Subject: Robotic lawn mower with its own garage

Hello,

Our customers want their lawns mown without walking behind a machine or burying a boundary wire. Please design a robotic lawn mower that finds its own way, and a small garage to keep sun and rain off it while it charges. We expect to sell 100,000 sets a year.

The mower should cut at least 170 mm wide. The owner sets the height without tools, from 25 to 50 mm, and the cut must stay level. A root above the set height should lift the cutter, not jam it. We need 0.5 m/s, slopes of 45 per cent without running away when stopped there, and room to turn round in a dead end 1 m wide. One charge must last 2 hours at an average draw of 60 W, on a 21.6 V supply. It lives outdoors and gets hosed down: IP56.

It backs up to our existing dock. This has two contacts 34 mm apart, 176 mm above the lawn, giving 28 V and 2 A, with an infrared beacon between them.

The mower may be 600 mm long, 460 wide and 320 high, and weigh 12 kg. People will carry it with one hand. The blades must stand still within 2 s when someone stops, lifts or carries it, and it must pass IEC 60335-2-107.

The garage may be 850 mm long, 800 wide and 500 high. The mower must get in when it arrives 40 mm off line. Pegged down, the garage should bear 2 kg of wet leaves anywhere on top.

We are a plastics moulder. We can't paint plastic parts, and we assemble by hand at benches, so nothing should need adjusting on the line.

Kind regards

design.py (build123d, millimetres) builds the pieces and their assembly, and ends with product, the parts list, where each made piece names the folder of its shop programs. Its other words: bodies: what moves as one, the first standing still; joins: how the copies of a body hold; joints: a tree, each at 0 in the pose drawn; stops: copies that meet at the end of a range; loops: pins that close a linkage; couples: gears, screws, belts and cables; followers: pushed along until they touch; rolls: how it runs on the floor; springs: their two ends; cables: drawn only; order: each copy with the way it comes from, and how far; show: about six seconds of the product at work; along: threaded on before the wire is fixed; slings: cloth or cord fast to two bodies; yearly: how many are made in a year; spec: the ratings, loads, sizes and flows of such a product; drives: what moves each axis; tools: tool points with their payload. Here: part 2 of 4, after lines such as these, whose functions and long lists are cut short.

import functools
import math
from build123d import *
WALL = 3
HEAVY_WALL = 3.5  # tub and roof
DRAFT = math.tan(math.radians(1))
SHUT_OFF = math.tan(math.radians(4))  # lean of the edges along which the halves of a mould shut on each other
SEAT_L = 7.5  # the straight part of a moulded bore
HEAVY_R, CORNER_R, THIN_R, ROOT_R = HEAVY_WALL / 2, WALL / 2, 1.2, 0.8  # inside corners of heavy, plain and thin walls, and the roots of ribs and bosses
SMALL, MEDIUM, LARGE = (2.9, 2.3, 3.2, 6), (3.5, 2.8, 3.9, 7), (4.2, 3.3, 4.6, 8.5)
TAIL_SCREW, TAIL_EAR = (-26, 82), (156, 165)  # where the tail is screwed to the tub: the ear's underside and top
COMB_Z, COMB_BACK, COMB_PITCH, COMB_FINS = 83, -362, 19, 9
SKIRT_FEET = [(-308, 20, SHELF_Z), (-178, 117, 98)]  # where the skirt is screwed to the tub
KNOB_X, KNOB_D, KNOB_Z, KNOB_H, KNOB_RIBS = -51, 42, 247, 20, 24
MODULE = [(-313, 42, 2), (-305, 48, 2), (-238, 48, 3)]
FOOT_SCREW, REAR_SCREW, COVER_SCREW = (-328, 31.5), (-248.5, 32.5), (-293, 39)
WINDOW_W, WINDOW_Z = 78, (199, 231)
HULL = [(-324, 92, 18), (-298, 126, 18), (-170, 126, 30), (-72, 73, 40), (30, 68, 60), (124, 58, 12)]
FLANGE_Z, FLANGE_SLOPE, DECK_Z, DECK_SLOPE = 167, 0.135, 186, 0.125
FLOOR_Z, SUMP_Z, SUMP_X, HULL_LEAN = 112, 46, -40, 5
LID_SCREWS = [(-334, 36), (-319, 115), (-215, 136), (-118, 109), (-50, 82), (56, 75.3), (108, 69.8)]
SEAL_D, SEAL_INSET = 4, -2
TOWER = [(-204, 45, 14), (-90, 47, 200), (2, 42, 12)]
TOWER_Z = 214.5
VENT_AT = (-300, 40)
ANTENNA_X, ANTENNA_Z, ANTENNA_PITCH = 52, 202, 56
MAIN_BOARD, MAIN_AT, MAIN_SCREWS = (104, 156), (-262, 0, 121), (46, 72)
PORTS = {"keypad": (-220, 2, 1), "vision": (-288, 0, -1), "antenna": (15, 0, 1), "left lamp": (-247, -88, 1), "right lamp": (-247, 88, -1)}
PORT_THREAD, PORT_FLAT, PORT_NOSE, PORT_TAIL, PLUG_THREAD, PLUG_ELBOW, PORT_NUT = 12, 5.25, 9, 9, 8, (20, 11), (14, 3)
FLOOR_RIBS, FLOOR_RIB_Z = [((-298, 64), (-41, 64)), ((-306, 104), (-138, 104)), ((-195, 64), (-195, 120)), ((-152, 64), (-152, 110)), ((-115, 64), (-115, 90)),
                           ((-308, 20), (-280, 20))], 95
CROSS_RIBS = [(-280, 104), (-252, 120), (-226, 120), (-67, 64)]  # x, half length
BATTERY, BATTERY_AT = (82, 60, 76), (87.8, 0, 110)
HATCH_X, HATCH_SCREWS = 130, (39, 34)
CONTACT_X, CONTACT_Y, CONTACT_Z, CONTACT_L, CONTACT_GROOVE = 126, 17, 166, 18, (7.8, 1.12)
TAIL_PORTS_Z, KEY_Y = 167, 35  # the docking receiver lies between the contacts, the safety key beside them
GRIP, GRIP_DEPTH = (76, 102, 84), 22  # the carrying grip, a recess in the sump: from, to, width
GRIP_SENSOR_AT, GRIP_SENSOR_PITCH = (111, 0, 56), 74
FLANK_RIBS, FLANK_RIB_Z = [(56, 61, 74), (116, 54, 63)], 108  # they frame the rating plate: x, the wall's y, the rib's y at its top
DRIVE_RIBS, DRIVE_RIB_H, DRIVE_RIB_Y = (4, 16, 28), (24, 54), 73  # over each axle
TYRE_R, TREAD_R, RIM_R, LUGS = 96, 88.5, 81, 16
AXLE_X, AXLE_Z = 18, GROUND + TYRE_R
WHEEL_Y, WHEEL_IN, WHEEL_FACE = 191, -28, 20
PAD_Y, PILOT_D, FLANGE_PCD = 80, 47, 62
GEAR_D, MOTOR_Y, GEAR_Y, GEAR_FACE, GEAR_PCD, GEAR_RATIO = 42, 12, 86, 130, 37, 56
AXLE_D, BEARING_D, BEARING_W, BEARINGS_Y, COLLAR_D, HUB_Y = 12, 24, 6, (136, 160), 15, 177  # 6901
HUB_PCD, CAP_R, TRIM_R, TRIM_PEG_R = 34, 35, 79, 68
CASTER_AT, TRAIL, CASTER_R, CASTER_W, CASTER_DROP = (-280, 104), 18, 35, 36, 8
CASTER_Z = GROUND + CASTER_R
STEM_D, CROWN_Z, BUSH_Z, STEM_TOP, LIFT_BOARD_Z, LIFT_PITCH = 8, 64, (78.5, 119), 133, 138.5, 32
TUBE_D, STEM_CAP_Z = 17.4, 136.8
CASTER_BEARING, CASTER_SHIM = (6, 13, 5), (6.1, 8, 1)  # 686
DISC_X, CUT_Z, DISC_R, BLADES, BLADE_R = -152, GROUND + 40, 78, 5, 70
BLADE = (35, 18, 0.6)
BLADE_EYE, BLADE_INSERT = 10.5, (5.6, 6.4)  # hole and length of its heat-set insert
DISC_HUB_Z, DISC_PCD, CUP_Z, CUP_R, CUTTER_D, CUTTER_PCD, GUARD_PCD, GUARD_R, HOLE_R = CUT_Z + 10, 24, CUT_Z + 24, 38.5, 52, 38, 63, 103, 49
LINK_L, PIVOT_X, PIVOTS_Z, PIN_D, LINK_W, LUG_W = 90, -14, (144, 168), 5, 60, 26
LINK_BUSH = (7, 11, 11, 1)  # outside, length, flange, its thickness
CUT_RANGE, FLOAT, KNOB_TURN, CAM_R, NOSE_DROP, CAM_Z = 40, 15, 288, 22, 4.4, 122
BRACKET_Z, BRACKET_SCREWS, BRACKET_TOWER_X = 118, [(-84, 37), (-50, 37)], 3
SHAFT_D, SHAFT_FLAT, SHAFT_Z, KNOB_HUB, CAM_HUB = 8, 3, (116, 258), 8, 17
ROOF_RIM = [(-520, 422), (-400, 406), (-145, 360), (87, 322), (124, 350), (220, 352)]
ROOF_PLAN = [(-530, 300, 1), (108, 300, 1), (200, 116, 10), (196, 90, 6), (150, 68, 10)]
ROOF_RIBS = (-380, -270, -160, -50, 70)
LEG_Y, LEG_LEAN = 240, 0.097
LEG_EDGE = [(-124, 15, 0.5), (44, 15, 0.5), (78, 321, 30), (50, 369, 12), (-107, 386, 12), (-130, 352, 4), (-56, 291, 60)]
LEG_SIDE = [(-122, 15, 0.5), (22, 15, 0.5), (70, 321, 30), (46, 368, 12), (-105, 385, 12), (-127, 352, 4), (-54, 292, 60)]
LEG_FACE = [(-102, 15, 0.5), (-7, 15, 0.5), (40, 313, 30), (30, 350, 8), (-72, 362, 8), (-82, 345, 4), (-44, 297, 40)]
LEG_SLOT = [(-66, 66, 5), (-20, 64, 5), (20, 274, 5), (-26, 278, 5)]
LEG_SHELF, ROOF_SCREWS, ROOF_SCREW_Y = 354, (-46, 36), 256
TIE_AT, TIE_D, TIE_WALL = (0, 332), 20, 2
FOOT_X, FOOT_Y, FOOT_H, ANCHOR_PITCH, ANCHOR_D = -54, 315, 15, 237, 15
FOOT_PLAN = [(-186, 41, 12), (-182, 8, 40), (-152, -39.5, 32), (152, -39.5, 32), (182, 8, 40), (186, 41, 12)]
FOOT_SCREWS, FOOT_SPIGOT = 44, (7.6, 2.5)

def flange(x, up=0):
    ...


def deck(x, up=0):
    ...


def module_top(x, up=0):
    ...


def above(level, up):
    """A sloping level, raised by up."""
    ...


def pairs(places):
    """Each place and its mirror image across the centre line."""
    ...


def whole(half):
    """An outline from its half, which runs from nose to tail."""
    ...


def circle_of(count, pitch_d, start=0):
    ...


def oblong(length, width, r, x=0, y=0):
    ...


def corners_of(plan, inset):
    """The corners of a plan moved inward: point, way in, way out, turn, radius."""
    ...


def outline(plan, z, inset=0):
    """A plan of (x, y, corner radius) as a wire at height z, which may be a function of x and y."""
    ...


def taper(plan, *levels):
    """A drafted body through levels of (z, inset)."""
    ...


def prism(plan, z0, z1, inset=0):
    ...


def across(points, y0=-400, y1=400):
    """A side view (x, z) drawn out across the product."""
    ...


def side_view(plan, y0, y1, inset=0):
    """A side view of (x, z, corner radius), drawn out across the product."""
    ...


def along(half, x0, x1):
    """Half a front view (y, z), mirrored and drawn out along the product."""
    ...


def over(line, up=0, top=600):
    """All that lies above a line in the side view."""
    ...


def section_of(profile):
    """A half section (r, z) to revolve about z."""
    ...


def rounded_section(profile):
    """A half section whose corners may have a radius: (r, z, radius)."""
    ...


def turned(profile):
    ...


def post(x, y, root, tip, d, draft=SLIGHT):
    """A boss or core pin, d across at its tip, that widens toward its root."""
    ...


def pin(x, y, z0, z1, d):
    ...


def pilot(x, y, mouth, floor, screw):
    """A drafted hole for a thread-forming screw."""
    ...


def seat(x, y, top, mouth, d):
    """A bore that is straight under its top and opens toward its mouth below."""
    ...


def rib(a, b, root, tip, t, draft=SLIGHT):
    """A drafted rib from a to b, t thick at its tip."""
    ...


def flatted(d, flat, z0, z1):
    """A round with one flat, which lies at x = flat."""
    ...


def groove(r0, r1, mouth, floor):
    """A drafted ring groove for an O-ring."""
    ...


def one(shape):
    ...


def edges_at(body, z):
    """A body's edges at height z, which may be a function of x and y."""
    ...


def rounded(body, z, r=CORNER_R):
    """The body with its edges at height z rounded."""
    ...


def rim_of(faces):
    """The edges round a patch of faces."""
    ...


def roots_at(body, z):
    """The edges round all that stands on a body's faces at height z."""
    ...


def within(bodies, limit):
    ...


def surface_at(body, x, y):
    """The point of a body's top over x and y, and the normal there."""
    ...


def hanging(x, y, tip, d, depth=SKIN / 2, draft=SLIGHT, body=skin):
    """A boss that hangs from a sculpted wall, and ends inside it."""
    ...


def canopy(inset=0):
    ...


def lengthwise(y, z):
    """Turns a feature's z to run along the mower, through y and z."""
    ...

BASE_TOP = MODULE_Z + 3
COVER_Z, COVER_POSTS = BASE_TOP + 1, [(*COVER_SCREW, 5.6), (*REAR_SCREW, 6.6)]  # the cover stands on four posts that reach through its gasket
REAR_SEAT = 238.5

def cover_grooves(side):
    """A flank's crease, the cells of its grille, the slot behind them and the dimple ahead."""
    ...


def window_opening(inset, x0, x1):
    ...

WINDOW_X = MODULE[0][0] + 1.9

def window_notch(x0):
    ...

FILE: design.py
def make_camera_cover():
    plan, front = whole(MODULE), MODULE[0][0]
    with BuildPart() as cover:
        add(taper(plan, (COVER_Z, 0), (above(module_top, -2.5), 0.7), (above(module_top, 0), 2.6)))
        add(taper(oblong(38, 46, 2, -270), (above(module_top, -1), -1), (above(module_top, 2), 2)))
        room = taper([(x, y, 3.6 + CORNER_R) for x, y, _ in plan], (BASE_TOP, 2.8), (above(module_top, -2.6), 3.5))
        add([rounded(room, above(module_top, -2.6), 1.4), taper(oblong(38, 46, 2, -270), (above(module_top, -3), 1.5), (above(module_top, -0.6), 3.5)),
             taper(oblong(9, 52, 1, -298), (above(module_top, -0.8), 0.4), (above(module_top, 1), -0.4)),
             *(taper(oblong(1.4, 30, 0, x), (above(module_top, -0.4), 0.2), (above(module_top, 1), -0.2)) for x in (-305, -308))], mode=Mode.SUBTRACT)
        add([post(x, y, module_top(x, -1.5), REAR_SEAT - 2.4, 11) for x, y in pairs([REAR_SCREW])])
        # each post is tied to the wall, and each rear one has a shoulder that presses the gasket round its screw
        ties = [(REAR_SCREW, (MODULE[-1][0] - 2, REAR_SCREW[1])), (COVER_SCREW, (COVER_SCREW[0], MODULE[-1][1] - 2.4))]
        add([rib((a[0], side * a[1]), (b[0], side * b[1]), module_top(a[0], -1.5), COVER_Z + 1, 1.2) for a, b in ties for side in (-1, 1)])
        add([post(x, y, module_top(x, -1.5), BASE_TOP, d) for x, y, d in pairs(COVER_POSTS)] + [post(x, y, module_top(x, -1.5), COVER_Z, d + 2.2) for x, y, d in pairs(COVER_POSTS[1:])])
        add([post(x, y, 250, REAR_SEAT, 6.4) for x, y in pairs([REAR_SCREW])] + [post(x, y, BASE_TOP, REAR_SEAT + 1, 3.6) for x, y in pairs([REAR_SCREW])]
            + [pilot(x, y, BASE_TOP, BASE_TOP + 22, SMALL) for x, y in pairs([COVER_SCREW])], mode=Mode.SUBTRACT)
        add(cover_grooves(-1) + cover_grooves(1) + [window_opening(0, front - 1, WINDOW_X), window_notch(front - 1), window_opening(2.5, front, front + 5)], mode=Mode.SUBTRACT)
    return cover.part


CAMERA_GASKET_T, CAMERA_GASKET_IN = 1.5, whole([(-308.5, 33, 1), (-287, 33, 1), (-287, 43.5, 1), (-255, 43.5, 1), (-255, 26, 1), (-242.5, 26, 1)])


def make_camera_gasket():
    with BuildPart() as gasket:
        extrude(Face(outline(whole(MODULE), 0), [outline(CAMERA_GASKET_IN, 0)]), CAMERA_GASKET_T, dir=(0, 0, 1))
        add([pin(x, y, -1, 3, d + 0.1) for x, y, d in pairs(COVER_POSTS)], mode=Mode.SUBTRACT)
    return gasket.part


def make_camera_window():
    with BuildPart() as pane:
        with BuildSketch():
            RectangleRounded(WINDOW_W - 0.4, WINDOW_Z[1] - WINDOW_Z[0] - 0.4, 1.8)
        extrude(amount=1.5)
    return pane.part


# ---------------------------------------------------------------- garage
def roof_z(x, y):
    return surface_at(canopy(), x, y)[0].Z


def leg_notch(side, gap=1, out=300):
    plan = [(-138, 335, 0), (81, 305, 0), (LEG_EDGE[3][0] + 2, *LEG_EDGE[3][1:]), LEG_EDGE[4]]
    return side_view(plan, side * 250, side * out, -gap)


def make_roof():
    plan, bosses = whole(ROOF_PLAN), pairs([(x, ROOF_SCREW_Y) for x in ROOF_SCREWS])
    with BuildPart() as room:
        add(one(canopy(HEAVY_WALL) & taper(plan, (315, HEAVY_WALL - 2.2), (470, HEAVY_WALL + 4))))
        fillet(room.faces().sort_by(SortBy.AREA)[-1].edges().filter_by_position(Axis.X, ROOF_PLAN[1][0], 300), HEAVY_R)
    with BuildPart() as roof:
        add(one(canopy() & taper(plan, (320, -2), (470, 4))))
        add(room.part, mode=Mode.SUBTRACT)
        add(over(ROOF_RIM), mode=Mode.INTERSECT)
        add([leg_notch(side) for side in (-1, 1)], mode=Mode.SUBTRACT)
        # cross ribs, and bosses for the legs
        ribs = [rib((x, -230), (x, 230), roof_z(x, 0) + 30, roof_z(x, 0) - 18, 1.6) for x in ROOF_RIBS]
        add([*(Compound(ribs) & canopy(HEAVY_WALL / 2)).solids(), *(hanging(x, y, LEG_SHELF, LARGE[3], body=canopy) for x, y in bosses)])
        add([post(x, y, LEG_SHELF, roof_z(x, y) - 4, LARGE[1] - 0.2, DRAFT / 4) for x, y in bosses], mode=Mode.SUBTRACT)
    return roof.part


def leg_edge(x, z):
    return 38.5 - LEG_LEAN * z


def leg_face(x, z):
    return 109 - 0.15 * z


def leg_body(inset=0):
    """The leg lies on its open side: y is the height, z points outward."""
    levels = [(LEG_EDGE, lambda x, z: leg_edge(x, z) - inset / 3, inset, 0), (LEG_SIDE, lambda x, z: leg_edge(x, z) + 39 - inset / 3, inset, inset * 0.15),
              (LEG_FACE, lambda x, z: leg_face(x, z) - inset, inset * 0.55, inset * 0.72)]
    corner = lambda z, r, by: r if not inset else 0 if z == FOOT_H else max(r, by + 4)
    return Solid.make_loft([outline([(x, z + sole * (z == FOOT_H), corner(z, r, by)) for x, z, r in plan], level, by) for plan, level, by, sole in levels], ruled=True)


def leg_slot(grow=0):
    return taper(LEG_SLOT, (lambda x, z: leg_edge(x, z) - 2, 3 - grow), (lambda x, z: leg_face(x, z) - 6 - grow / 2, -grow), (lambda x, z: leg_face(x, z) + 2, -grow - 7))


def upright(x, w):
    """Turns a feature's z to run up the leg."""
    return Plane((x, 0, w), x_dir=(1, 0, 0), z_dir=(0, 1, 0)).location


SOLE_BLOCK = (11, 20)  # cored blocks on the sole take the foot's screws


def leg_bores():
    roof = [turned([(0, LEG_SHELF - 5), (LARGE[2] / 2, LEG_SHELF - 5), (LARGE[2] / 2, LEG_SHELF), (5.2, LEG_SHELF), (5.8, 410), (0, 410)]).moved(upright(x, ROOF_SCREW_Y - LEG_Y)) for x in ROOF_SCREWS]
    (d, h), top = FOOT_SPIGOT, FOOT_H + SOLE_BLOCK[1] - 2
    sole = [post(0, 0, FOOT_H - 1, FOOT_H + h + 0.3, d + 0.2, DRAFT), pilot(0, 0, FOOT_H, top, LARGE), rounded(taper(oblong(6, 18, 1.5, 0, -16), (FOOT_H - 1, -0.2), (top, 0.2)), top, THIN_R)]
    return roof + [bore.moved(upright(FOOT_X + way * FOOT_SCREWS, FOOT_Y - LEG_Y)) for way in (-1, 1) for bore in sole]


def leg_rooms():
    """The inside of the leg, under its shelf and over it, with the corners rounded. The slot's wall and the tie's socket stand in it."""
    back, side, sole = lambda x, z: leg_face(x, z) - WALL, lambda x, z: leg_edge(x, z) + 39 - WALL / 3, FOOT_H + 2 * WALL
    closed = lambda room, edges: [edge for edge in edges if edge not in edges_at(room, lambda x, z: leg_edge(x, z) - WALL / 3)]
    rooms = []
    for room in (leg_body(WALL) - rib((-150, LEG_SHELF - 1.2), (80, LEG_SHELF - 1.2), 70, -7, 2.1)).solids().sort_by(Axis.Y):
        shelf = closed(room, room.faces().filter_by_position(Axis.Y, LEG_SHELF - WALL, LEG_SHELF + WALL).sort_by(SortBy.AREA)[-1].edges())
        rooms.append(room.fillet(CORNER_R, shelf + [edge for edge in edges_at(room, back) + edges_at(room, side) if edge not in shelf and edge.center().Y > sole]))
    low = rooms[0].fillet(THIN_R, closed(rooms[0], rim_of(rooms[0].faces().filter_by_position(Axis.Y, 0, sole))))
    low = one(low.cut(rounded(leg_slot(WALL), lambda x, z: back(x, z) - 1.5 * WALL), post(*TIE_AT, 70, 10, TIE_D + 4.6)))
    return [low.fillet(CORNER_R, roots_at(low, back)), rooms[1]]


@functools.cache
def make_left_leg():
    with BuildPart() as leg:
        add(leg_body())
        add(leg_rooms(), mode=Mode.SUBTRACT)
        # ribs, and the core in the tie's socket
        ribs = [rib((-140, z), (90, z), 100, leg_face(0, z) - 14, 1.4) for z in (110, 170, 230)]
        ribs += [taper(oblong(*SOLE_BLOCK, 2, FOOT_X + way * FOOT_SCREWS, FOOT_H + SOLE_BLOCK[1] / 2), (115, -0.5), (FOOT_Y - LEG_Y - 6, 0)) for way in (-1, 1)]
        add(within(ribs, leg_body(WALL / 2)))
        core = rounded(one(post(*TIE_AT, 0, 71, TIE_D - 2.4) & leg_body(WALL)), lambda x, z: leg_face(x, z) - WALL)
        add([leg_slot(), post(*TIE_AT, 0, 30, TIE_D + 0.15), core, *leg_bores()], mode=Mode.SUBTRACT)
    return leg.part


def make_right_leg():
    with BuildPart() as leg:
        add(make_left_leg())
        mirror(about=Plane.XY, mode=Mode.REPLACE)
    return leg.part


def make_foot():
    anchors, screws = [(way * ANCHOR_PITCH / 2, 0) for way in (-1, 1)], [(way * FOOT_SCREWS, 0) for way in (-1, 1)]
    with BuildPart() as foot:
        add(taper(FOOT_PLAN, (0, 0), (FOOT_H - 1.5, 0.4), (FOOT_H, 1.8)))
        add(rounded(taper(FOOT_PLAN, (0, 2.8), (FOOT_H - WALL, 3.2)), FOOT_H - WALL), mode=Mode.SUBTRACT)
        with Locations(anchors):
            add(turned([(0, 0), (10, 0), (10.3, FOOT_H - 1), (15, FOOT_H - 1), (15, FOOT_H), (11.5, FOOT_H + 1), (10.2, FOOT_H + 3.5), (0, FOOT_H + 3.5)]))
        with Locations(screws):
            add([post(0, 0, FOOT_H - 1, 0.5, 13.4), post(0, 0, FOOT_H - 1, FOOT_H + FOOT_SPIGOT[1], FOOT_SPIGOT[0], DRAFT)])
        fillet(roots_at(foot.part, FOOT_H - WALL), THIN_R)
        add([rib((-176, 0), (176, 0), FOOT_H - 1, 0.5, 1.6)] + [rib((x, -38), (x, 39), FOOT_H - 1, 0.5, 1.6) for x in (-80, 0, 80)])
        with Locations(anchors):
            add(post(0, 0, FOOT_H + 4, 0, ANCHOR_D, DRAFT), mode=Mode.SUBTRACT)
        with Locations(screws):
            add([post(0, 0, 0, FOOT_H - WALL, 9.2), pin(0, 0, 0, FOOT_H + 5, LARGE[2])], mode=Mode.SUBTRACT)
    return foot.part


TIE_L = 2 * (LEG_Y + 29.8)


def make_tie():
    with BuildPart() as tie:
        with BuildSketch():
            Circle(TIE_D / 2)
            Circle(TIE_D / 2 - TIE_WALL, mode=Mode.SUBTRACT)
        extrude(amount=TIE_L / 2, both=True)
    return tie.part


# ---------------------------------------------------------------- chassis
def hull(inset, top=0):
    """The tub as one body: a shallow tray over the cutter, a deep sump at the axle."""
    body = taper(whole(HULL), (SUMP_Z + inset, inset + HULL_LEAN), (above(flange, top), inset))
    return one(body - side_view([(-400, FLOOR_Z + inset), (SUMP_X + inset, FLOOR_Z + inset, HEAVY_R + inset), (SUMP_X + 2.5 + inset, 40), (-400, 40)], -400, 400))


def tub_room():
    """The inside of the tub, with its corners rounded."""
    room = one(hull(HEAVY_WALL, 1) - grip(HEAVY_WALL))
    tray = room.faces().filter_by(lambda face: abs(face.center().Y) < 1 and face.center().Z < FLOOR_TOP + 0.1 and face.center().X < 0)  # its floor, and the step down to the sump
    return room.fillet(HEAVY_R, rim_of(tray) + edges_at(room, SUMP_Z + HEAVY_WALL))


def axle_place(side):
    """Turns a feature's z to run outward along the axle."""
    return Plane((AXLE_X, 0, AXLE_Z), x_dir=(1, 0, 0), z_dir=(0, side, 0)).location


def main_screws():
    return [(MAIN_AT[0] + x, y) for x, y, _ in oblong(2 * MAIN_SCREWS[0], 2 * MAIN_SCREWS[1], 0)]


def lift_screws(side):
    return [(CASTER_AT[0] + way * LIFT_PITCH / 2, side * CASTER_AT[1]) for way in (-1, 1)]


def hatch_screws():
    return [(y, z) for y, z, _ in oblong(2 * HATCH_SCREWS[0], 2 * HATCH_SCREWS[1], 0)]


def bracket_screws():
    return [*pairs(BRACKET_SCREWS), (BRACKET_TOWER_X, 0)]


def grip_screws():
    return pairs([(GRIP_SENSOR_AT[0], GRIP_SENSOR_PITCH / 2)])


def grip(grow=0):
    (x0, x1, width), top = GRIP, SUMP_Z + GRIP_DEPTH + grow
    plan = oblong(x1 - x0, width, 8, (x0 + x1) / 2)
    with BuildPart() as room:
        add(taper(plan, (SUMP_Z - 1, -grow - 0.7), (top, -grow)))
        fillet(room.edges().group_by(Axis.Z)[-1], 5 + grow)
    return room.part


def in_tail(y):
    """Turns a feature's z to point out through the tub's rear wall, from its inner face."""
    lean = HULL_LEAN / (flange(HULL[-1][0]) - SUMP_Z)
    x = HULL[-1][0] - HULL_LEAN - HEAVY_WALL + lean * (TAIL_PORTS_Z - SUMP_Z - HEAVY_WALL) + 0.08
    return Plane((x, y, TAIL_PORTS_Z), x_dir=(0, 1, 0), z_dir=(1, 0, -lean)).location


def flank_rib(x, wall_y, y, side):
    section = lambda out, z, t: outline(oblong(t, out - wall_y + 2.5, 0, x, side * (out + wall_y - 2.5) / 2), z)
    return Solid.make_loft([section(wall_y + 4, FLANK_RIB_Z, 2), section(y, flange(x, -2), 3.4)], ruled=True)


HATCH_PLAN = oblong(BATTERY[1] + 2, BATTERY[2] + 2, 5)
FLOOR_TOP = FLOOR_Z + HEAVY_WALL
BATTERY_BED, BATTERY_STOP = BATTERY_AT[2] - BATTERY[2] / 2, BATTERY_AT[0] - BATTERY[0] / 2 - 1.4


def battery_stop():
    """The wall that the battery is pushed against, with two gussets."""
    with BuildPart() as stop:
        add(rib((BATTERY_STOP, -32), (BATTERY_STOP, 32), SUMP_Z + 2, BATTERY_BED + 44, 1.8))
        add([rib((BATTERY_STOP - 15, y), (BATTERY_STOP, y), SUMP_Z + 2, BATTERY_BED + 42, 1.6) for y in (-7, 7)])
        fillet(stop.edges(Select.NEW).sort_by(SortBy.LENGTH)[-4:], CORNER_R)
    return stop.part


def make_tub():
    plan, rear = whole(HULL), lengthwise(0, BATTERY_AT[2])
    bolts = circle_of(4, FLANGE_PCD, 45)
    with BuildPart() as tub:
        add(hull(0))
        add(taper(plan, (above(flange, -5.5), -6.3), (above(flange, 0), -6.5)))
        fillet(roots_at(tub.part, above(flange, -5.5)), HEAVY_R)
        # pads for the drives and the hatch
        add([post(0, 0, 60, PAD_Y, PILOT_D + 8.2, DRAFT).moved(axle_place(side)) for side in (-1, 1)] + [taper(HATCH_PLAN, (116, -4.3), (HATCH_X, -4)).moved(rear)])
        fillet(tub.edges(Select.NEW), HEAVY_R)
        # bosses for the lid, ears for the shell's tail
        lugs = [post(x, y, flange(x, 3), flange(x, -14), MEDIUM[3] + 1, 0.03) for x, y in pairs(LID_SCREWS)]
        lugs += [rib((x, y * 0.84), (x, y * 1.05), flange(x, 3), TAIL_EAR[0], 8.4) for x, y in pairs([TAIL_SCREW])]
        add([one(lug - over([(-400, flange(-400)), (200, flange(200))])) for lug in lugs] + [post(x, y, flange(x, -1), TAIL_EAR[1], 7.4) for x, y in pairs([TAIL_SCREW])])
        # bosses for the drives and the hatch, and the ribs on the flanks
        for side in (-1, 1):
            add([post(x, y, 60, PAD_Y, LARGE[3], DRAFT).moved(axle_place(side)) for x, y in bolts])
            low, high = (-side * h for h in DRIVE_RIB_H)
            ribs = [((x, low), (x, high)) for x in DRIVE_RIBS] + [((DRIVE_RIBS[0] - 1.5, high), (DRIVE_RIBS[-1] + 1.5, high))]
            add([rib(a, b, 60, DRIVE_RIB_Y, 2).moved(axle_place(side)) for a, b in ribs] + [flank_rib(*place, side) for place in FLANK_RIBS])
        add([post(y, z, 116, HATCH_X, MEDIUM[3], DRAFT).moved(rear) for y, z in hatch_screws()])
        add([post(0, 0, 121, CONTACT_X, 11).moved(lengthwise(side * CONTACT_Y, CONTACT_Z)) for side in (-1, 1)])
        add(tub_room(), mode=Mode.SUBTRACT)
        add(rounded(one(taper(plan, (above(flange, -3), SEAL_INSET - 2.45), (above(flange, 1), SEAL_INSET - 2.55))
                        - taper(plan, (above(flange, -3), SEAL_INSET + 2.45), (above(flange, 1), SEAL_INSET + 2.55))), above(flange, -3), ROOT_R), mode=Mode.SUBTRACT)
        # caster tubes, bosses, and the ribs that carry the battery
        bosses = [(x, y, 110, MAIN_AT[2], SMALL) for x, y in main_screws()] + [(x, y, 103, BRACKET_Z, LARGE) for x, y in pairs(BRACKET_SCREWS)]
        bosses += [(x, y, None, STEM_CAP_Z, SMALL) for side in (-1, 1) for x, y in lift_screws(side)]
        adds = [post(x, y, FLOOR_Z + 1, top, screw[3]) for x, y, _, top, screw in bosses] + [post(x, y, FLOOR_Z + 1, low, screw[3]) for x, y, low, _, screw in bosses if low]
        adds += [post(x, y, FLOOR_Z + 1, z, LARGE[3] - 0.3) for x, y, z in pairs(SKIRT_FEET)]
        for x, y in pairs([CASTER_AT]):
            adds += [post(x, y, FLOOR_Z + 1, z, TUBE_D) for z in BUSH_Z]
        # a cored tower, tied to the sump's wall, carries the rear of the link bracket
        add([*adds, battery_stop(), post(BRACKET_TOWER_X, 0, SUMP_Z + 2, BRACKET_Z, 11, 0.03)])
        roots = ShapeList(tub.edges(Select.NEW))
        fillet(edges_at(roots, FLOOR_Z) + edges_at(roots, SUMP_Z + HEAVY_WALL), ROOT_R)
        adds = [rib((SUMP_X + 3.5, 0), (BRACKET_TOWER_X, 0), SUMP_Z + 2, 99, 1.8)]
        adds += [rib((BATTERY_STOP, y), (GRIP[1] - 3, y), SUMP_Z + 2, BATTERY_BED, 1.6) for y in (-20, 20)]
        adds += [rib((x, side * (BATTERY[1] / 2 + 1.2)), (x, side * (62.4 - 0.106 * (x - 30))), SUMP_Z + 2, BATTERY_BED + 16, 1.4) for x in (62, 100) for side in (-1, 1)]
        adds += [post(x, y, SUMP_Z + 2, GRIP_SENSOR_AT[2], SMALL[3]) for x, y in grip_screws()]
        floor_ribs = [((a[0], side * a[1]), (b[0], side * b[1])) for a, b in FLOOR_RIBS for side in (-1, 1)] + [((x, -y), (x, y)) for x, y in CROSS_RIBS]
        add(adds + [rib(a, b, FLOOR_Z + 1, FLOOR_RIB_Z, 2) for a, b in floor_ribs])
        holes = [pin(x, y, (low or FLOOR_Z) + 2, top + 1, screw[1]) for x, y, low, top, screw in bosses]
        holes += [pin(BRACKET_TOWER_X, 0, 105, BRACKET_Z + 1, LARGE[1]), post(BRACKET_TOWER_X, 0, SUMP_Z - 1, 102, 6, 0.03), grip()]
        holes += [pin(x, y, SUMP_Z + 3, GRIP_SENSOR_AT[2] + 1, SMALL[1]) for x, y in grip_screws()]
        holes += [pin(x, y, z - 1, FLOOR_Z + 1, LARGE[1]) for x, y, z in pairs(SKIRT_FEET)]
        holes += [pin(x, y, flange(x, -15), flange(x, 3), MEDIUM[1]) for x, y in pairs(LID_SCREWS)] + [pin(x, y, 150, 170, MEDIUM[2]) for x, y in pairs([TAIL_SCREW])]
        low, high, waist = *BUSH_Z, sum(BUSH_Z) / 2
        tube = [(0, low), (6, low), (6, low + SEAT_L), (5.7, low + SEAT_L), (5.5, waist), (5.7, high - SEAT_L), (6, high - SEAT_L), (6, high), (0, high)]
        holes += [turned(tube).moved(Location((x, y, 0))) for x, y in pairs([CASTER_AT])] + [pin(DISC_X, 0, 100, 120, 2 * HOLE_R)]
        add(holes + sum(tub_bores(), []), mode=Mode.SUBTRACT)
    return tub.part

def tub_bores():
    """What the three slides form."""
    drive = [post(0, 0, PAD_Y + 1, 56, PILOT_D - 0.3)] + [pin(x, y, 64.4 - 0.06 * x, PAD_Y + 1, LARGE[1]) for x, y in circle_of(4, FLANGE_PCD, 45)]
    tail_end = [taper(HATCH_PLAN, (114, 0.3), (HATCH_X + 1, 0))] + [pin(y, z, 120.6, HATCH_X + 1, MEDIUM[1]) for y, z in hatch_screws()]
    tail_end += [pin(side * CONTACT_Y, CONTACT_Z - BATTERY_AT[2], CONTACT_X - depth, 128, d) for side in (-1, 1) for d, depth in ((3.95, 9), CONTACT_GROOVE)]
    tail_end += [flatted(PORT_THREAD + 0.4, PORT_FLAT + 0.1, 117, 128).moved(Location((y, TAIL_PORTS_Z - 0.06 - BATTERY_AT[2], 0))) for y in (0, KEY_Y)]
    return [[bore.moved(place) for bore in bores] for bores, place in ((drive, axle_place(-1)), (drive, axle_place(1)), (tail_end, lengthwise(0, BATTERY_AT[2])))]


LID_WALL = WALL
LID_SEAT = 5
VENT_HOLE = 12
LID_RIBS_X, LID_RIB_Y, LID_RIB_T = (66, LID_SCREWS[-1][0]), 20, 1.6  # ribs inside the tail, where no screw holds the lid down on its seal


def hull_on(z, slope, inset):
    """The hull's outline, drawn in a sloping plane that lies at z over the datum."""
    plan = [(x * math.hypot(1, slope), y, r) for x, y, r in whole(HULL)]
    return outline(plan, 0, inset).moved(Plane((0, 0, z), x_dir=(1, 0, slope), z_dir=(-slope, 0, 1)).location)


def lid_body(inset):
    """Deck and tower as one body. Each corner has half the wall as its radius inside, and one wall more outside."""
    top, crown_r = above(deck, -inset), CORNER_R + LID_WALL - inset
    tray = Solid.make_loft([hull_on(flange(0, -inset / 3), FLANGE_SLOPE, 3 + inset), hull_on(deck(0, -inset), DECK_SLOPE, 7 + inset)], ruled=True)
    tower = one(taper(TOWER_PLAN, (lambda x, y: deck(x, -6), inset), (TOWER_Z - inset, inset + 2.5)) & across(
        [(-230, 140), (20, 140), (20, 260), (-80 + inset, 260), (-230, 185 - inset)]))
    crown = rim_of(face for face in tower.faces() if face.normal_at().Z > 0.5)
    body = one(rounded(tray, top, crown_r) + tower.fillet(crown_r, crown))
    return body.fillet(CORNER_R + inset, roots_at(body, top))


TOWER_PLAN = whole(TOWER)


def pad_top(x):
    return round(deck(x) + 2.5, 1)


def in_lid(name):
    """A socket's place, on the underside of its pad."""
    x, y, side = PORTS[name]
    return Location((x, y, pad_top(x) - LID_WALL), (0, 0, 90 * side))


def make_lid():
    plan, pads = whole(HULL), [*(place[:2] for place in PORTS.values()), VENT_AT]
    antenna = [(ANTENNA_X, side * ANTENNA_PITCH / 2) for side in (-1, 1)]
    front, end, half = LID_RIBS_X[0], HULL[-1][0], HULL[-2][1]
    runs = [((x, -half), (x, half)) for x in LID_RIBS_X] + [((front, y), (end, y)) for y in (-LID_RIB_Y, LID_RIB_Y)]
    room = lid_body(LID_WALL).cut(*(rib(a, b, deck(end), flange(front, -3), LID_RIB_T) for a, b in runs))
    with BuildPart() as lid:
        add([lid_body(0), taper(plan, (above(flange, 0), -6.5), (above(flange, WALL), -6.4))])
        fillet(roots_at(lid.part, above(flange, WALL)), CORNER_R)
        add(within([post(x, y, flange(x, -3), flange(x, LID_SEAT), 9, 0.03) for x, y in pairs(LID_SCREWS)], over([(-400, flange(-400)), (200, flange(200))])))
        add([post(x, y, deck(x, -2), pad_top(x), 23, 0.05) for x, y in pads] + [post(x, y, deck(x, -1), ANTENNA_Z, SMALL[3]) for x, y in antenna])
        add(room.solids() + [post(x, y, deck(x, -6), pad_top(x) - LID_WALL, 17.5, 0.05) for x, y in pads], mode=Mode.SUBTRACT)
        add(post(KNOB_X, 0, TOWER_Z - 1, TOWER_Z - 11, 13.5))
        fillet(roots_at(lid.part, TOWER_Z - LID_WALL), CORNER_R)
        holes = [pin(x, y, flange(x, -4), flange(x, 8), MEDIUM[2]) for x, y in pairs(LID_SCREWS)] + [pin(*VENT_AT, deck(VENT_AT[0], -6), deck(VENT_AT[0], 6), VENT_HOLE)]
        holes += [flatted(PORT_THREAD + 0.2, PORT_FLAT + 0.1, -1, LID_WALL + 1).moved(in_lid(name)) for name in PORTS]
        # the shaft's bore opens at 20 degrees, wider than the O-ring that is pushed into it
        holes += [post(KNOB_X, 0, TOWER_Z - 11, TOWER_Z - 8, SHAFT_D, math.tan(math.radians(20)))]
        add(holes + [pilot(x, y, ANTENNA_Z, deck(x, -0.5), SMALL) for x, y in antenna] + [seat(KNOB_X, 0, TOWER_Z, TOWER_Z - 12, SHAFT_D + 0.25)], mode=Mode.SUBTRACT)
    return lid.part


FLANGE_TILT = math.degrees(math.atan(FLANGE_SLOPE))


def make_lid_seal():
    """Soft silicone of 30 Shore A, so that the lid doesn't bow away from it between the screws."""
    plan = [(p.X * math.hypot(1, FLANGE_SLOPE), p.Y, r) for p, _, _, _, r in corners_of(whole(HULL), SEAL_INSET)]
    path = outline(plan, 0)
    with BuildPart() as seal:
        with BuildSketch(Plane(path @ 0, z_dir=path % 0)):
            Circle(SEAL_D / 2)
        sweep(path=path)
    return seal.part


GASKET_T, GASKET_GAP, HATCH_T, HATCH_COLLAR = 3, 2, 3, 6.2  # the collars stop the hatch with the gasket squeezed by a third
HATCH_SIZE, GASKET_INSET = (2 * HATCH_SCREWS[0] + 13, BATTERY[2] + 16, 7), 1  # the gasket keeps back from the gate on the hatch's edge
HATCH_OUT, GASKET_OUT = oblong(*HATCH_SIZE), oblong(HATCH_SIZE[0] - 2 * GASKET_INSET, HATCH_SIZE[1] - 2 * GASKET_INSET, HATCH_SIZE[2] - GASKET_INSET)


def make_hatch():
    rim, half = oblong(BATTERY[1] + 6, BATTERY[2] + 6, 4), BATTERY[1] / 2 + 3
    with BuildPart() as hatch:
        add(taper(HATCH_OUT, (0, 0), (HATCH_T, 0.1)))
        add([one(taper(rim, (2, -1.1), (HATCH_T + 4, -0.9)) - taper(rim, (1, 1.1), (HATCH_T + 5, 0.85)))] + [rib((-half, z), (half, z), 2, HATCH_T + 3.5, 1.5) for z in (-27, -13.5, 0, 13.5, 27)])
        with Locations(hatch_screws()):
            add(post(0, 0, 1, -GASKET_GAP, HATCH_COLLAR - 0.2))
            Hole(MEDIUM[2] / 2)
    return hatch.part


def make_hatch_gasket():
    with BuildPart() as gasket:
        extrude(Face(outline(GASKET_OUT, 0), [outline(HATCH_PLAN, 0)]), GASKET_T, dir=(0, 0, 1))
        with Locations(hatch_screws()):
            Hole(HATCH_COLLAR / 2)
    return gasket.part


BATTERY_PAD = (32, 44, 4.5)


def make_battery_pad():
    with BuildPart() as pad:
        with BuildSketch():
            RectangleRounded(*BATTERY_PAD[:2], 4)
        extrude(amount=BATTERY_PAD[2])
    return pad.part


CONTACT_SEAT = 5.8  # the length of it that the wall grips
CONTACT = [(0, 2), (3.2, 2), (4.5, 1.2), (4.5, 0), (2, 0), (2, 0.8 - CONTACT_L), (1.4, -CONTACT_L), (0, -CONTACT_L)]


def make_charging_contact():
    with BuildPart() as contact:
        revolve(section_of(CONTACT), Axis.Z)
    return contact.part


# ---------------------------------------------------------------- drives; z runs outward along the axle
FLANGE_T = 4
HOUSING_END = HUB_Y - 4
SEAT_D = BEARING_D - 0.006  # K7
SEAL_WASHER, SEAL_WASHER_SET = (3.1, 6.4, 1), 0.85


def make_axle_housing():
    bore, seat, neck = GEAR_D / 2 + 0.2, SEAT_D / 2, 10.8
    with BuildPart() as housing:
        revolve(section_of([(bore + 0.6, PAD_Y - 5), (PILOT_D / 2 - 0.4, PAD_Y - 5), (PILOT_D / 2 - 0.08, PAD_Y - 4), (PILOT_D / 2, PAD_Y), (24.6, PAD_Y), (24.7, PAD_Y + 1.5), (27.5, PAD_Y + 1.5),
                            (27.6, PAD_Y), (36, PAD_Y), (35.95, PAD_Y + FLANGE_T), (24.9, PAD_Y + FLANGE_T), (24.2, GEAR_FACE + WALL), (15.2, GEAR_FACE + WALL), (14.6, HOUSING_END),
                            (seat + 0.5, HOUSING_END), (seat, HOUSING_END - 0.8), (seat, BEARINGS_Y[1]), (neck + 0.2, BEARINGS_Y[1]), (neck, BEARINGS_Y[0] + BEARING_W),
                            (seat, BEARINGS_Y[0] + BEARING_W), (seat, GEAR_FACE + 0.6), (seat + 0.5, GEAR_FACE), (bore, GEAR_FACE)]), Axis.Z)
        with PolarLocations(0, 4):
            add(one(rib((14, 0), (24, 0), GEAR_FACE + 2, HOUSING_END - 6, 2) & turned([(0, GEAR_FACE), (24, GEAR_FACE), (15, HOUSING_END - 4), (0, HOUSING_END - 4)])))
            add(one(rib((24, 0), (34.6, 0), PAD_Y + 3, PAD_Y + 28, 2) & turned([(0, PAD_Y), (36, PAD_Y), (24, PAD_Y + 30), (0, PAD_Y + 30)])))
        add([post(x, y, PAD_Y + 6, PAD_Y - 1, LARGE[2], DRAFT) for x, y in circle_of(4, FLANGE_PCD, 45)]
            + [post(x, y, GEAR_FACE + 5, GEAR_FACE - 1, 3.2, DRAFT) for x, y in circle_of(4, GEAR_PCD, 45)], mode=Mode.SUBTRACT)
        add(taper(oblong(4, 20, 0, 37.6), (PAD_Y - 0.1, 0), (PAD_Y + FLANGE_T + 0.1, -0.045)), mode=Mode.SUBTRACT)  # flat for the gate
    return housing.part


AXLE_END_D, AXLE_FLAT, AXLE_ENDS = 10, 4, (GEAR_FACE - 9, WHEEL_Y - 0.5)
AXLE_GROOVE = (BEARINGS_Y[0] - 1.2, BEARINGS_Y[0] - 0.1, 11.5)  # for a DIN 471 ring
AXLE_SHOULDERS = (GEAR_FACE + 2.5, BEARINGS_Y[1] + BEARING_W, HUB_Y)
AXLE_PROFILE = [(AXLE_END_D / 2 - 0.5, AXLE_ENDS[0]), (AXLE_END_D / 2 - 0.03, AXLE_ENDS[0] + 0.5), (AXLE_END_D / 2 - 0.03, AXLE_SHOULDERS[0]), (AXLE_D / 2 - 0.4, AXLE_SHOULDERS[0]),
                (AXLE_D / 2, AXLE_SHOULDERS[0] + 0.4), (AXLE_D / 2, AXLE_SHOULDERS[1]), (COLLAR_D / 2 - 0.3, AXLE_SHOULDERS[1]), (COLLAR_D / 2, AXLE_SHOULDERS[1] + 0.8),
                (COLLAR_D / 2, HUB_Y - 0.8), (COLLAR_D / 2 - 0.3, HUB_Y), (AXLE_END_D / 2 - 0.03, HUB_Y), (AXLE_END_D / 2 - 0.03, AXLE_ENDS[1] - 0.5), (AXLE_END_D / 2 - 0.5, AXLE_ENDS[1])]
AXLE_TAP = (5, 16)


def make_axle():
    with BuildPart() as axle:
        revolve(section_of([(0, AXLE_ENDS[0]), *AXLE_PROFILE, (0, AXLE_ENDS[1])]), Axis.Z)
        revolve(section_of([(AXLE_GROOVE[2] / 2, AXLE_GROOVE[0]), (7, AXLE_GROOVE[0]), (7, AXLE_GROOVE[1]), (AXLE_GROOVE[2] / 2, AXLE_GROOVE[1])]), Axis.Z, mode=Mode.SUBTRACT)
        add([prism(oblong(4, 12, 0, AXLE_FLAT + 2 - 0.03), z0, z1) for z0, z1 in ((AXLE_ENDS[0] - 1, AXLE_SHOULDERS[0]), (HUB_Y, AXLE_ENDS[1] + 1))], mode=Mode.SUBTRACT)
        add(pin(0, 0, AXLE_ENDS[1] - AXLE_TAP[1], AXLE_ENDS[1], AXLE_TAP[0]), mode=Mode.SUBTRACT)
    return axle.part


HUB_T = 6
WEB_T = 4  # of wheel and disc, under their screws
WHEEL_SPIGOT, DISC_SPIGOT = 9.6, 7.8
WHEEL_HUB = (AXLE_END_D, AXLE_FLAT, HUB_PCD, WHEEL_Y - HUB_Y, WHEEL_SPIGOT)
MOTOR_SHAFT = (8, 3.5)
DISC_HUB = (*MOTOR_SHAFT, DISC_PCD, 12, DISC_SPIGOT)


def hub(bore, flat, pitch_d, length, spigot):
    """A flange with a flatted bore; its face lies on z = 0, its neck below, and a spigot above centres what it carries."""
    r = pitch_d / 2 + 4.5
    with BuildPart() as part:
        revolve(section_of([(0, 0), (spigot - 1.6, 0), (spigot - 1.5, 2.5), (spigot - 0.5, 2.5), (spigot - 0.05, 2), (spigot, 0),
                            (r, 0), (r - 0.25, -HUB_T), (bore / 2 + 4, -HUB_T), (bore / 2 + 3.5, -length), (0, -length)]), Axis.Z)
        add(flatted(bore + 0.06, flat + 0.03, -length, 0), mode=Mode.SUBTRACT)
        with PolarLocations(pitch_d / 2, 3):
            Hole(2)
    return part.part


def make_wheel_hub():
    return hub(*WHEEL_HUB)


def make_disc_hub():
    return hub(*DISC_HUB)


def barrel(z):
    return RIM_R - DRAFT * 0.7 * (z - WHEEL_IN)


CAP_LEDGE, CAP_LEG_W = 11, 12


def catch_windows(grow=0):
    return [taper(oblong(7, CAP_LEG_W + 2, 0, CAP_R - 0.2), (-2, -0.6 - grow), (CAP_LEDGE + grow, -grow)).moved(Rotation(0, 0, 60 + 120 * k)) for k in range(3)]


def make_wheel():
    top, edge = WHEEL_FACE, WHEEL_IN
    with BuildPart() as wheel:
        revolve(rounded_section([(WHEEL_SPIGOT + 0.1, 0), (CAP_R + 2.6, 0), (CAP_R + 3, top - 1, CORNER_R), (45, top - 1, CORNER_R), (50, top - 4.5), (66, top - WALL),
                                 (barrel(top) - WALL, top - WALL, CORNER_R), (RIM_R - WALL, edge), (RIM_R, edge),
                                 (barrel(top), top), (66, top), (51, top - 1.5, CORNER_R), (46, top + 2), (CAP_R + 0.5, top + 2), (CAP_R + 0.1, WALL, CORNER_R),
                                 (24, WALL), (22, WEB_T), (WHEEL_SPIGOT + 0.15, WEB_T)]), Axis.Z)
        with PolarLocations(0, 6, 30):
            add(one(rib((CAP_R + 2, 0), (RIM_R - 2, 0), top + 1, 0.5, 1.5) & turned([(0, 0), (RIM_R, 0), (RIM_R, top - 1.5), (51, top - 2.6), (45.5, top + 0.5), (0, top + 0.5)])))
        with PolarLocations(TRIM_PEG_R, 3):
            add(post(0, 0, top - 1, top - 11.5, 11))
            add([post(0, 0, top + 1, top - 9, SMALL[3] + 0.4), pin(0, 0, 0, top, SMALL[2])], mode=Mode.SUBTRACT)
        add(catch_windows() + [pin(x, y, -1, 5, 4.4) for x, y in circle_of(3, HUB_PCD)], mode=Mode.SUBTRACT)
    return wheel.part


TREAD_MID = (WHEEL_IN + WHEEL_FACE) / 2


def make_tyre():
    top, edge, half = WHEEL_FACE, WHEEL_IN, (WHEEL_FACE - WHEEL_IN) / 2
    # a lug stands on the tread: x round the wheel, y across it, z outward; its heel points along the tread
    stations = [(0, -2.8, 8), (4, -2.7, 7), (5.5, -2.65, 2.6), (half - 1, -2.2, 2.2)]
    root, crest = TREAD_R - 3, lambda y: TYRE_R - 0.2 - y * DRAFT
    lug = Solid.make_loft([Wire.make_polygon([(a, y, root), (b, y, root), (b - 0.9, y, crest(y)), (a + 0.9, y, crest(y))]) for y, a, b in stations], ruled=True)
    with BuildPart() as tyre:
        revolve(section_of([(RIM_R, edge), (TREAD_R - 2.5, edge), (TREAD_R - 1, edge + 2), (TREAD_R, TREAD_MID), (TREAD_R - 1, top - 2), (TREAD_R - 2.5, top), (barrel(top), top)]), Axis.Z)
        for way, start in ((1, 0), (-1, 180 / LUGS)):
            with PolarLocations(0, LUGS, start):
                add(lug.moved(Plane((0, 0, TREAD_MID), x_dir=(0, way, 0), z_dir=(1, 0, 0)).location))
    return tyre.part


def make_trim_ring():
    with BuildPart() as ring:
        revolve(section_of([(TRIM_R - 7, 0), (TRIM_R, 0), (TRIM_R, 1.3), (TRIM_R - 0.8, 2.5), (TRIM_R - 6.4, 2.5)]), Axis.Z)
        with PolarLocations(0, 3):
            add(taper([(TRIM_PEG_R - 5, -7, 1), (TRIM_R - 4, -13, 1), (TRIM_R - 4, 13, 1), (TRIM_PEG_R - 5, 7, 1)], (0, 0), (2.5, 0.7)))
            add(post(TRIM_PEG_R, 0, 1, -9, SMALL[3] - 0.2, DRAFT))
            add(pilot(TRIM_PEG_R, 0, -9, 0.3, SMALL), mode=Mode.SUBTRACT)
    return ring.part


def cap_leg_room(out=0):
    """The wedge that a leg of the cap is cut from; out: how much further it reaches outward."""
    return taper(oblong(10 + out, CAP_LEG_W - 0.6, 0, CAP_R + out / 2), (0, CAP_LEDGE * SHUT_OFF), (WHEEL_FACE + 2, (CAP_LEDGE - WHEEL_FACE - 2) * SHUT_OFF))


def make_hub_cap():
    top = WHEEL_FACE + 2
    with BuildPart() as cap:
        revolve(section_of([(0, top), (CAP_R - 1.2, top), (CAP_R, top - 1), (CAP_R, top - 2.2), (0, top - 2.2)]), Axis.Z)
        # three legs with barbs, and three feet that stand on the wheel
        profile = [(CAP_R - 1.9, top - 2), (CAP_R - 0.1, top - 2), (CAP_R + 0.05, CAP_LEDGE - 0.1), (CAP_R + 1, CAP_LEDGE - 0.1), (CAP_R + 1, CAP_LEDGE - 0.7),
                   (CAP_R - 0.5, CAP_LEDGE - 4), (CAP_R - 1.4, CAP_LEDGE - 4)]
        leg = one(turned(profile) & cap_leg_room())
        with PolarLocations(0, 3, 60):
            add(leg)
        with PolarLocations(0, 3):
            add(rib((25, 0), (33, 0), top - 2, WALL, 1.2))
    return cap.part


# ---------------------------------------------------------------- casters; the stem stands on z
FORK_Y, FORK_T, CASTER_PIN_D = CASTER_W / 2 + 0.9, 3.4, CASTER_BEARING[0]
FORK_TOP = BUSH_Z[0] - 1.5


def sideways(x, z):
    """Turns a feature's z to run across the mower, through x and z."""
    return Plane((x, 0, z), x_dir=(1, 0, 0), z_dir=(0, 1, 0)).location


FORK_HEM = [(-14, CROWN_Z - 4), (TRAIL - 10, CASTER_Z - 2), (TRAIL - 5, CASTER_Z - 8), (TRAIL + 5, CASTER_Z - 8), (TRAIL + 9, CASTER_Z - 2)]


def fork_side():
    return across([*FORK_HEM, (24, CROWN_Z - 4), (20, CROWN_Z + 4), (-13, CROWN_Z + 4)], -40, 40)


def fork_gap():
    gap = along([(FORK_Y + 0.6, 9), (FORK_Y - 0.3, CROWN_Z - 3), (FORK_Y - 3.5, CROWN_Z)], -31, 41)
    return gap.fillet(FORK_T, gap.edges().filter_by(Axis.X).sort_by(Axis.Z)[-4:])


def make_fork():
    with BuildPart() as fork:
        add(along([(FORK_Y + FORK_T + 0.8, 10), (FORK_Y + FORK_T, CROWN_Z - 2), (FORK_Y - 2, CROWN_Z + 4)], -30, 40))
        add(fork_gap(), mode=Mode.SUBTRACT)
        add(fork_side(), mode=Mode.INTERSECT)
        add(post(0, 0, CROWN_Z + 3, FORK_TOP, 15))
        fillet(roots_at(fork.part, CROWN_Z + 4), CORNER_R)
        add([seat(0, 0, FORK_TOP, CROWN_Z - 1, STEM_D - 0.08), pin(0, 0, -30, 30, CASTER_PIN_D + 0.1).moved(sideways(TRAIL, CASTER_Z))], mode=Mode.SUBTRACT)
    return fork.part


def make_caster_shell():
    half, seat_r, shoulder = CASTER_W / 2, CASTER_BEARING[1] / 2 - 0.03, CASTER_W / 2 - CASTER_BEARING[2]
    with BuildPart() as shell:
        with BuildSketch(Plane.XZ):
            with BuildLine():
                Polyline((22, half - 1), (10.5, half - 1), (9.5, half), (seat_r + 0.4, half), (seat_r, half - 0.5), (seat_r, shoulder), (5.6, shoulder), (5.4, 0), (8.6, 0), (8.9, half - 4), (21.5, half - 4))
                ThreePointArc((21.5, half - 4), (29.2, 8.4), (CASTER_R - WALL, 0))
                Line((CASTER_R - WALL, 0), (CASTER_R, 0))
                ThreePointArc((CASTER_R, 0), (31.7, 10.1), (22, half - 1))
            make_face()
        revolve(axis=Axis.Z)
        with PolarLocations(0, 6):
            add(one(rib((8, 0), (33, 0), half - 2.5, 0.4, 1.3) & turned([(0, 0), (33.4, 0), (30.5, 9.3), (22, half - 2.6), (0, half - 2.6)])))
        # two pegs and two sockets locate the halves for welding
        with PolarLocations(18, 2, 60):
            add([post(0, 0, half - 2.5, 0, 4, DRAFT), post(0, 0, 0, -2.5, 2.7, 0.04)])
        with PolarLocations(18, 2, -60):
            add(post(0, 0, half - 2.5, 0, 6, DRAFT))
            add(post(0, 0, 0, half - 4, 2.7), mode=Mode.SUBTRACT)
    return shell.part


def headed_pin(d, head_d, head_t, length, grooves):
    """A pin with its head under z = 0; grooves are (from, to, diameter)."""
    with BuildPart() as part:
        revolve(section_of([(0, -head_t), (head_d / 2 - 0.4, -head_t), (head_d / 2, 0.4 - head_t), (head_d / 2, 0), (d / 2, 0), (d / 2, length - 0.5), (d / 2 - 0.5, length), (0, length)]), Axis.Z)
        for z0, z1, root in grooves:
            revolve(section_of([(root / 2, z0), (d, z0), (d, z1), (root / 2, z1)]), Axis.Z, mode=Mode.SUBTRACT)
    return part.part


CLIP_T = 0.7
STEM_CLIP = BUSH_Z[1] + 1.5 + CASTER_DROP
STEM = (STEM_D, 13, 2, STEM_TOP - CROWN_Z, [(STEM_CLIP - CROWN_Z, STEM_CLIP - CROWN_Z + 0.95, 7)])
FORK_W = 2 * (FORK_Y + FORK_T + 0.8)
CASTER_PIN = (CASTER_PIN_D - 0.06, 10, 1.8, FORK_W + 3.2, [(FORK_W + 0.1, FORK_W + 0.15 + CLIP_T, 5)])
LINK_GRIP = LINK_W + 2 * LINK_BUSH[3] + 0.5  # from under the head to the clip
HOOK_AT = LINK_GRIP + 5.8  # to the groove for the spring's hook
LINK_PIN = (PIN_D, 8.5, 1.6, HOOK_AT + 2.7, [(LINK_GRIP, LINK_GRIP + 0.05 + CLIP_T, 4), (HOOK_AT - 0.7, HOOK_AT + 0.7, 4)])


def make_stem():
    return headed_pin(*STEM)


def make_caster_pin():
    return headed_pin(*CASTER_PIN)


def make_link_pin():
    return headed_pin(*LINK_PIN)


BUSH_R = STEM_D / 2 + 0.1
BUSH = [(BUSH_R, 1), (BUSH_R + 0.4, 1.5), (8.5, 1.5), (8.5, 0), (6.04, 0), (6.04, -6.6), (5.6, -7.2), (BUSH_R + 0.4, -7.2), (BUSH_R, 1 - SEAT_L)]


def make_bush():
    with BuildPart() as bush:
        revolve(section_of(BUSH), Axis.Z)
    return bush.part


def make_stem_cap():
    """Shuts the caster's tube off from the tub, on an O-ring round the tube; the lift board's screws hold it."""
    rim, gland, ear = FLOOR_TOP + 0.2, TUBE_D / 2 + 1.58, LIFT_PITCH / 2 + 4.5
    with BuildPart() as cap:
        revolve(section_of([(gland + 0.4, rim), (12, rim), (12.25, STEM_CAP_Z), (8.7, STEM_CAP_Z), (8.95, rim + 2.7), (gland, rim + 2.7), (gland, rim + 0.4)]), Axis.Z)
        add(prism(whole([(-ear, 4, 3), (0, 15, 13), (ear, 4, 3)]), STEM_CAP_Z, LIFT_BOARD_Z))
        add([pin(way * LIFT_PITCH / 2, 0, STEM_CAP_Z, LIFT_BOARD_Z, SMALL[2]) for way in (-1, 1)], mode=Mode.SUBTRACT)
    return cap.part


# ---------------------------------------------------------------- cutter; pieces on the spindle stand on its axis
LUG_X = PIVOT_X - LINK_L - DISC_X
CUP_FLOOR, CUP_GROOVE = CUP_Z + WALL, 1.14
EYE_D, CHEEK_BORE = 12, PIN_D - 0.05  # the pins are tight in the cheeks and turn in the links' bushes


CUP_RIM = [(-80, 103), (CUP_R, 174), (80, 174)]
CHEEK_Y, CHEEK_T, CHEEK_R = 11.15, 3, 5.3
CHEEK_HEM = [(30, PIVOTS_Z[0] - CHEEK_R), (LUG_X + 2, PIVOTS_Z[0] - CHEEK_R), (LUG_X + 7, 143)]  # at the lowest cut the cup's cheeks stay above the bellows' collar


def cheeks(x0, x1, root, tip):
    """The two walls that the links are pinned to."""
    return [rib((x0, side * CHEEK_Y), (x1, side * CHEEK_Y), root, tip, CHEEK_T) for side in (-1, 1)]


def pin_bores(x, side):
    return [pin(0, 0, side * (CHEEK_Y - 3), side * 30, CHEEK_BORE).moved(sideways(x, z)) for z in PIVOTS_Z]


def make_cup():
    with BuildPart() as cup:
        add(cheeks(30, LUG_X + CHEEK_R, 175, 130))
        add(over(CHEEK_HEM), mode=Mode.INTERSECT)
        revolve(section_of([(11.1, CUP_Z), (CUP_R - 1.4, CUP_Z), (CUP_R, 180), (11.1, 180)]), Axis.Z)
        fillet(cup.edges(Select.NEW), CORNER_R)
        revolve(rounded_section([(0, CUP_FLOOR), (CUP_R - 4.4, CUP_FLOOR, CORNER_R), (CUP_R - WALL, 180), (0, 180)]), Axis.Z, mode=Mode.SUBTRACT)
        add([over(CUP_RIM), groove(22.2, 24.4, CUP_FLOOR, CUP_FLOOR - CUP_GROOVE)], mode=Mode.SUBTRACT)
        with PolarLocations(GUARD_PCD / 2, 4, 45):
            add(post(0, 0, CUP_Z + 1, CUP_Z + 15, MEDIUM[3] - 0.6))
            add(pilot(0, 0, CUP_Z, CUP_Z + 13, MEDIUM), mode=Mode.SUBTRACT)
        add(pin_bores(LUG_X, -1) + pin_bores(LUG_X, 1) + [pin(x, y, CUP_Z - 1, CUP_FLOOR + 1, 4.3) for x, y in circle_of(6, CUTTER_PCD)], mode=Mode.SUBTRACT)
    return cup.part


LIP_T, GUARD_COLLAR = 1.5, 6.4
GUARD_TOP = CUP_Z - 0.8 * LIP_T  # the guard squeezes the bellows' lip until its collars meet the cup
# four thin folds in 50 Shore A: stretched to the lowest setting they pull with 3 N, against the deck's 8.5 N
FOLD_COUNT = 4
FOLDS = [(59 if k % 2 else HOLE_R - 2, CUP_Z + k * (FLOOR_Z - 4 - CUP_Z) / (2 * FOLD_COUNT) + flat) for k in range(2 * FOLD_COUNT + 1) for flat in (-0.5, 0.5)][1:-1]


def make_bellows():
    t, lip, low, high = 2.1, CUP_Z - LIP_T, FLOOR_Z + 0.25, FLOOR_TOP - 0.25  # its groove pinches the tub's floor
    with BuildPart() as bellows:
        revolve(section_of([(26, lip), (HOLE_R - 1.6, lip), *((r + t, z) for r, z in FOLDS), (HOLE_R - 0.2, low - 2), (HOLE_R + 4, low - 2), (HOLE_R + 4, low), (HOLE_R + 0.3, low),
                            (HOLE_R + 0.3, high), (HOLE_R + 3, high), (HOLE_R + 2, high + 1.8), (HOLE_R - 2, high + 1.8), *FOLDS[:0:-1], (HOLE_R - 2.8, CUP_Z), (26, CUP_Z)]), Axis.Z)
        add([pin(x, y, lip - 1, CUP_Z + 1, GUARD_COLLAR - 0.2) for x, y in circle_of(4, GUARD_PCD, 45)], mode=Mode.SUBTRACT)
    return bellows.part


# The skirt is open in front, so that the grass meets the blades upright. Ramped skids stand there, in line with the comb and
# deeper than the blades' screws: what is in the way lifts the deck by them.
SKID_Z, SKID_R, SKID_T = CUT_Z - 6, 101, 2.4  # their heels stand as far from the blades as the guard's wall
SKIDS = [(k * COMB_PITCH, 30 if abs(k) < 3 else 13.5) for k in range(-(COMB_FINS // 2), COMB_FINS // 2 + 1)]  # y, length; the outer ones keep clear of the casters
SKID_RAMP = math.tan(math.radians(52))  # no ramp is steeper: a short skid has a blunt toe
GUARD_HEM = [(-140, GUARD_TOP - 9.5), (-71, GUARD_TOP - 9.5), (-40, SKID_Z), (130, SKID_Z)]


def skid(y, length):
    heel, root = -math.sqrt(SKID_R ** 2 - y * y), -math.sqrt(max(70 ** 2 - y * y, 25 ** 2))
    section = lambda x0, x1, z, t: outline(oblong(x1 - x0, t, 0, (x0 + x1) / 2, y), z)
    toe, hem = heel - length, GUARD_HEM[0][1]
    rise = (length - 3) * SKID_RAMP
    share = rise / (hem - SKID_Z)
    knee = [section(toe + 0.4 * (1 - share), heel - 0.4 * (1 - share), SKID_Z + rise, SKID_T + 0.5 * share)] if share < 1 else []
    runner = Solid.make_loft([section(heel - 3, heel - 0.4, SKID_Z, SKID_T), *knee, section(toe, heel, hem, SKID_T + 0.5)], ruled=True)
    return runner, Solid.make_loft([section(toe, root, hem, SKID_T + 0.5), section(toe + 0.1, root, hem + 3, SKID_T + 0.4), section(heel - 6, root - 0.2, GUARD_TOP + 3, SKID_T)], ruled=True)


def make_guard():
    t, hem = 2.5, SKID_Z - 1
    inside = [(GUARD_R - t, hem), (GUARD_R - 3.4, GUARD_TOP - 10), (GUARD_R - 6, GUARD_TOP - 7.4), (62, GUARD_TOP - t), (25, GUARD_TOP - t)]
    runners, backs = zip(*(skid(*place) for place in SKIDS))
    with BuildPart() as guard:
        add(backs)
        revolve(section_of([(25, GUARD_TOP), (62, GUARD_TOP), (GUARD_R - 5, GUARD_TOP - 5), (GUARD_R - 1, GUARD_TOP - 9), (GUARD_R, hem), (25, hem)]), Axis.Z)
        add([turned([*inside, (25, hem)]), over(GUARD_HEM, top=0)], mode=Mode.SUBTRACT)
        add(runners)
        with PolarLocations(GUARD_PCD / 2, 4, 45):
            add(pin(0, 0, GUARD_TOP - 1, CUP_Z, GUARD_COLLAR))
            add(pin(0, 0, GUARD_TOP - 5, CUP_Z + 1, MEDIUM[2]), mode=Mode.SUBTRACT)
    return guard.part


DISC_RIM = CUT_Z + 0.9
SHOULDER = (6, 1.2)  # the blade screws' shoulder


def make_disc():
    top = DISC_HUB_Z
    with BuildPart() as disc:
        revolve(rounded_section([(DISC_SPIGOT + 0.1, top), (38, top), (52, DISC_RIM + WALL), (DISC_R - 2.5, DISC_RIM + WALL, CORNER_R), (DISC_R - 2.2, DISC_RIM + 7), (DISC_R - 0.3, DISC_RIM + 7),
                                 (DISC_R, DISC_RIM), (51, DISC_RIM), (37, top - WALL), (19, top - WALL), (17, top - WEB_T), (DISC_SPIGOT + 0.15, top - WEB_T)]), Axis.Z)
        with PolarLocations(BLADE_R, BLADES):
            add(post(0, 0, DISC_RIM + 1, DISC_RIM + 8, 12))
            add(pin(0, 0, DISC_RIM, DISC_RIM + 8, BLADE_INSERT[0]), mode=Mode.SUBTRACT)
        add([pin(x, y, top - 5, top + 1, 4.3) for x, y in circle_of(3, DISC_PCD)], mode=Mode.SUBTRACT)
    return disc.part


BLADE_HOLE, BEVEL = SHOULDER[0] + 0.3, 20


def make_blade():
    length, width, t = BLADE
    run = t / math.tan(math.radians(BEVEL))
    with BuildPart() as blade:
        with BuildSketch(Plane.YZ.offset(-BLADE_EYE)):
            Polygon((-width / 2, 0), (width / 2, 0), (width / 2 - run, t), (run - width / 2, t), align=None)
        extrude(amount=length)
        Hole(BLADE_HOLE / 2)
    return blade.part


CAM_REACH = PIVOT_X - (KNOB_X - CAM_R)  # from the links' pivot to where the nose rests
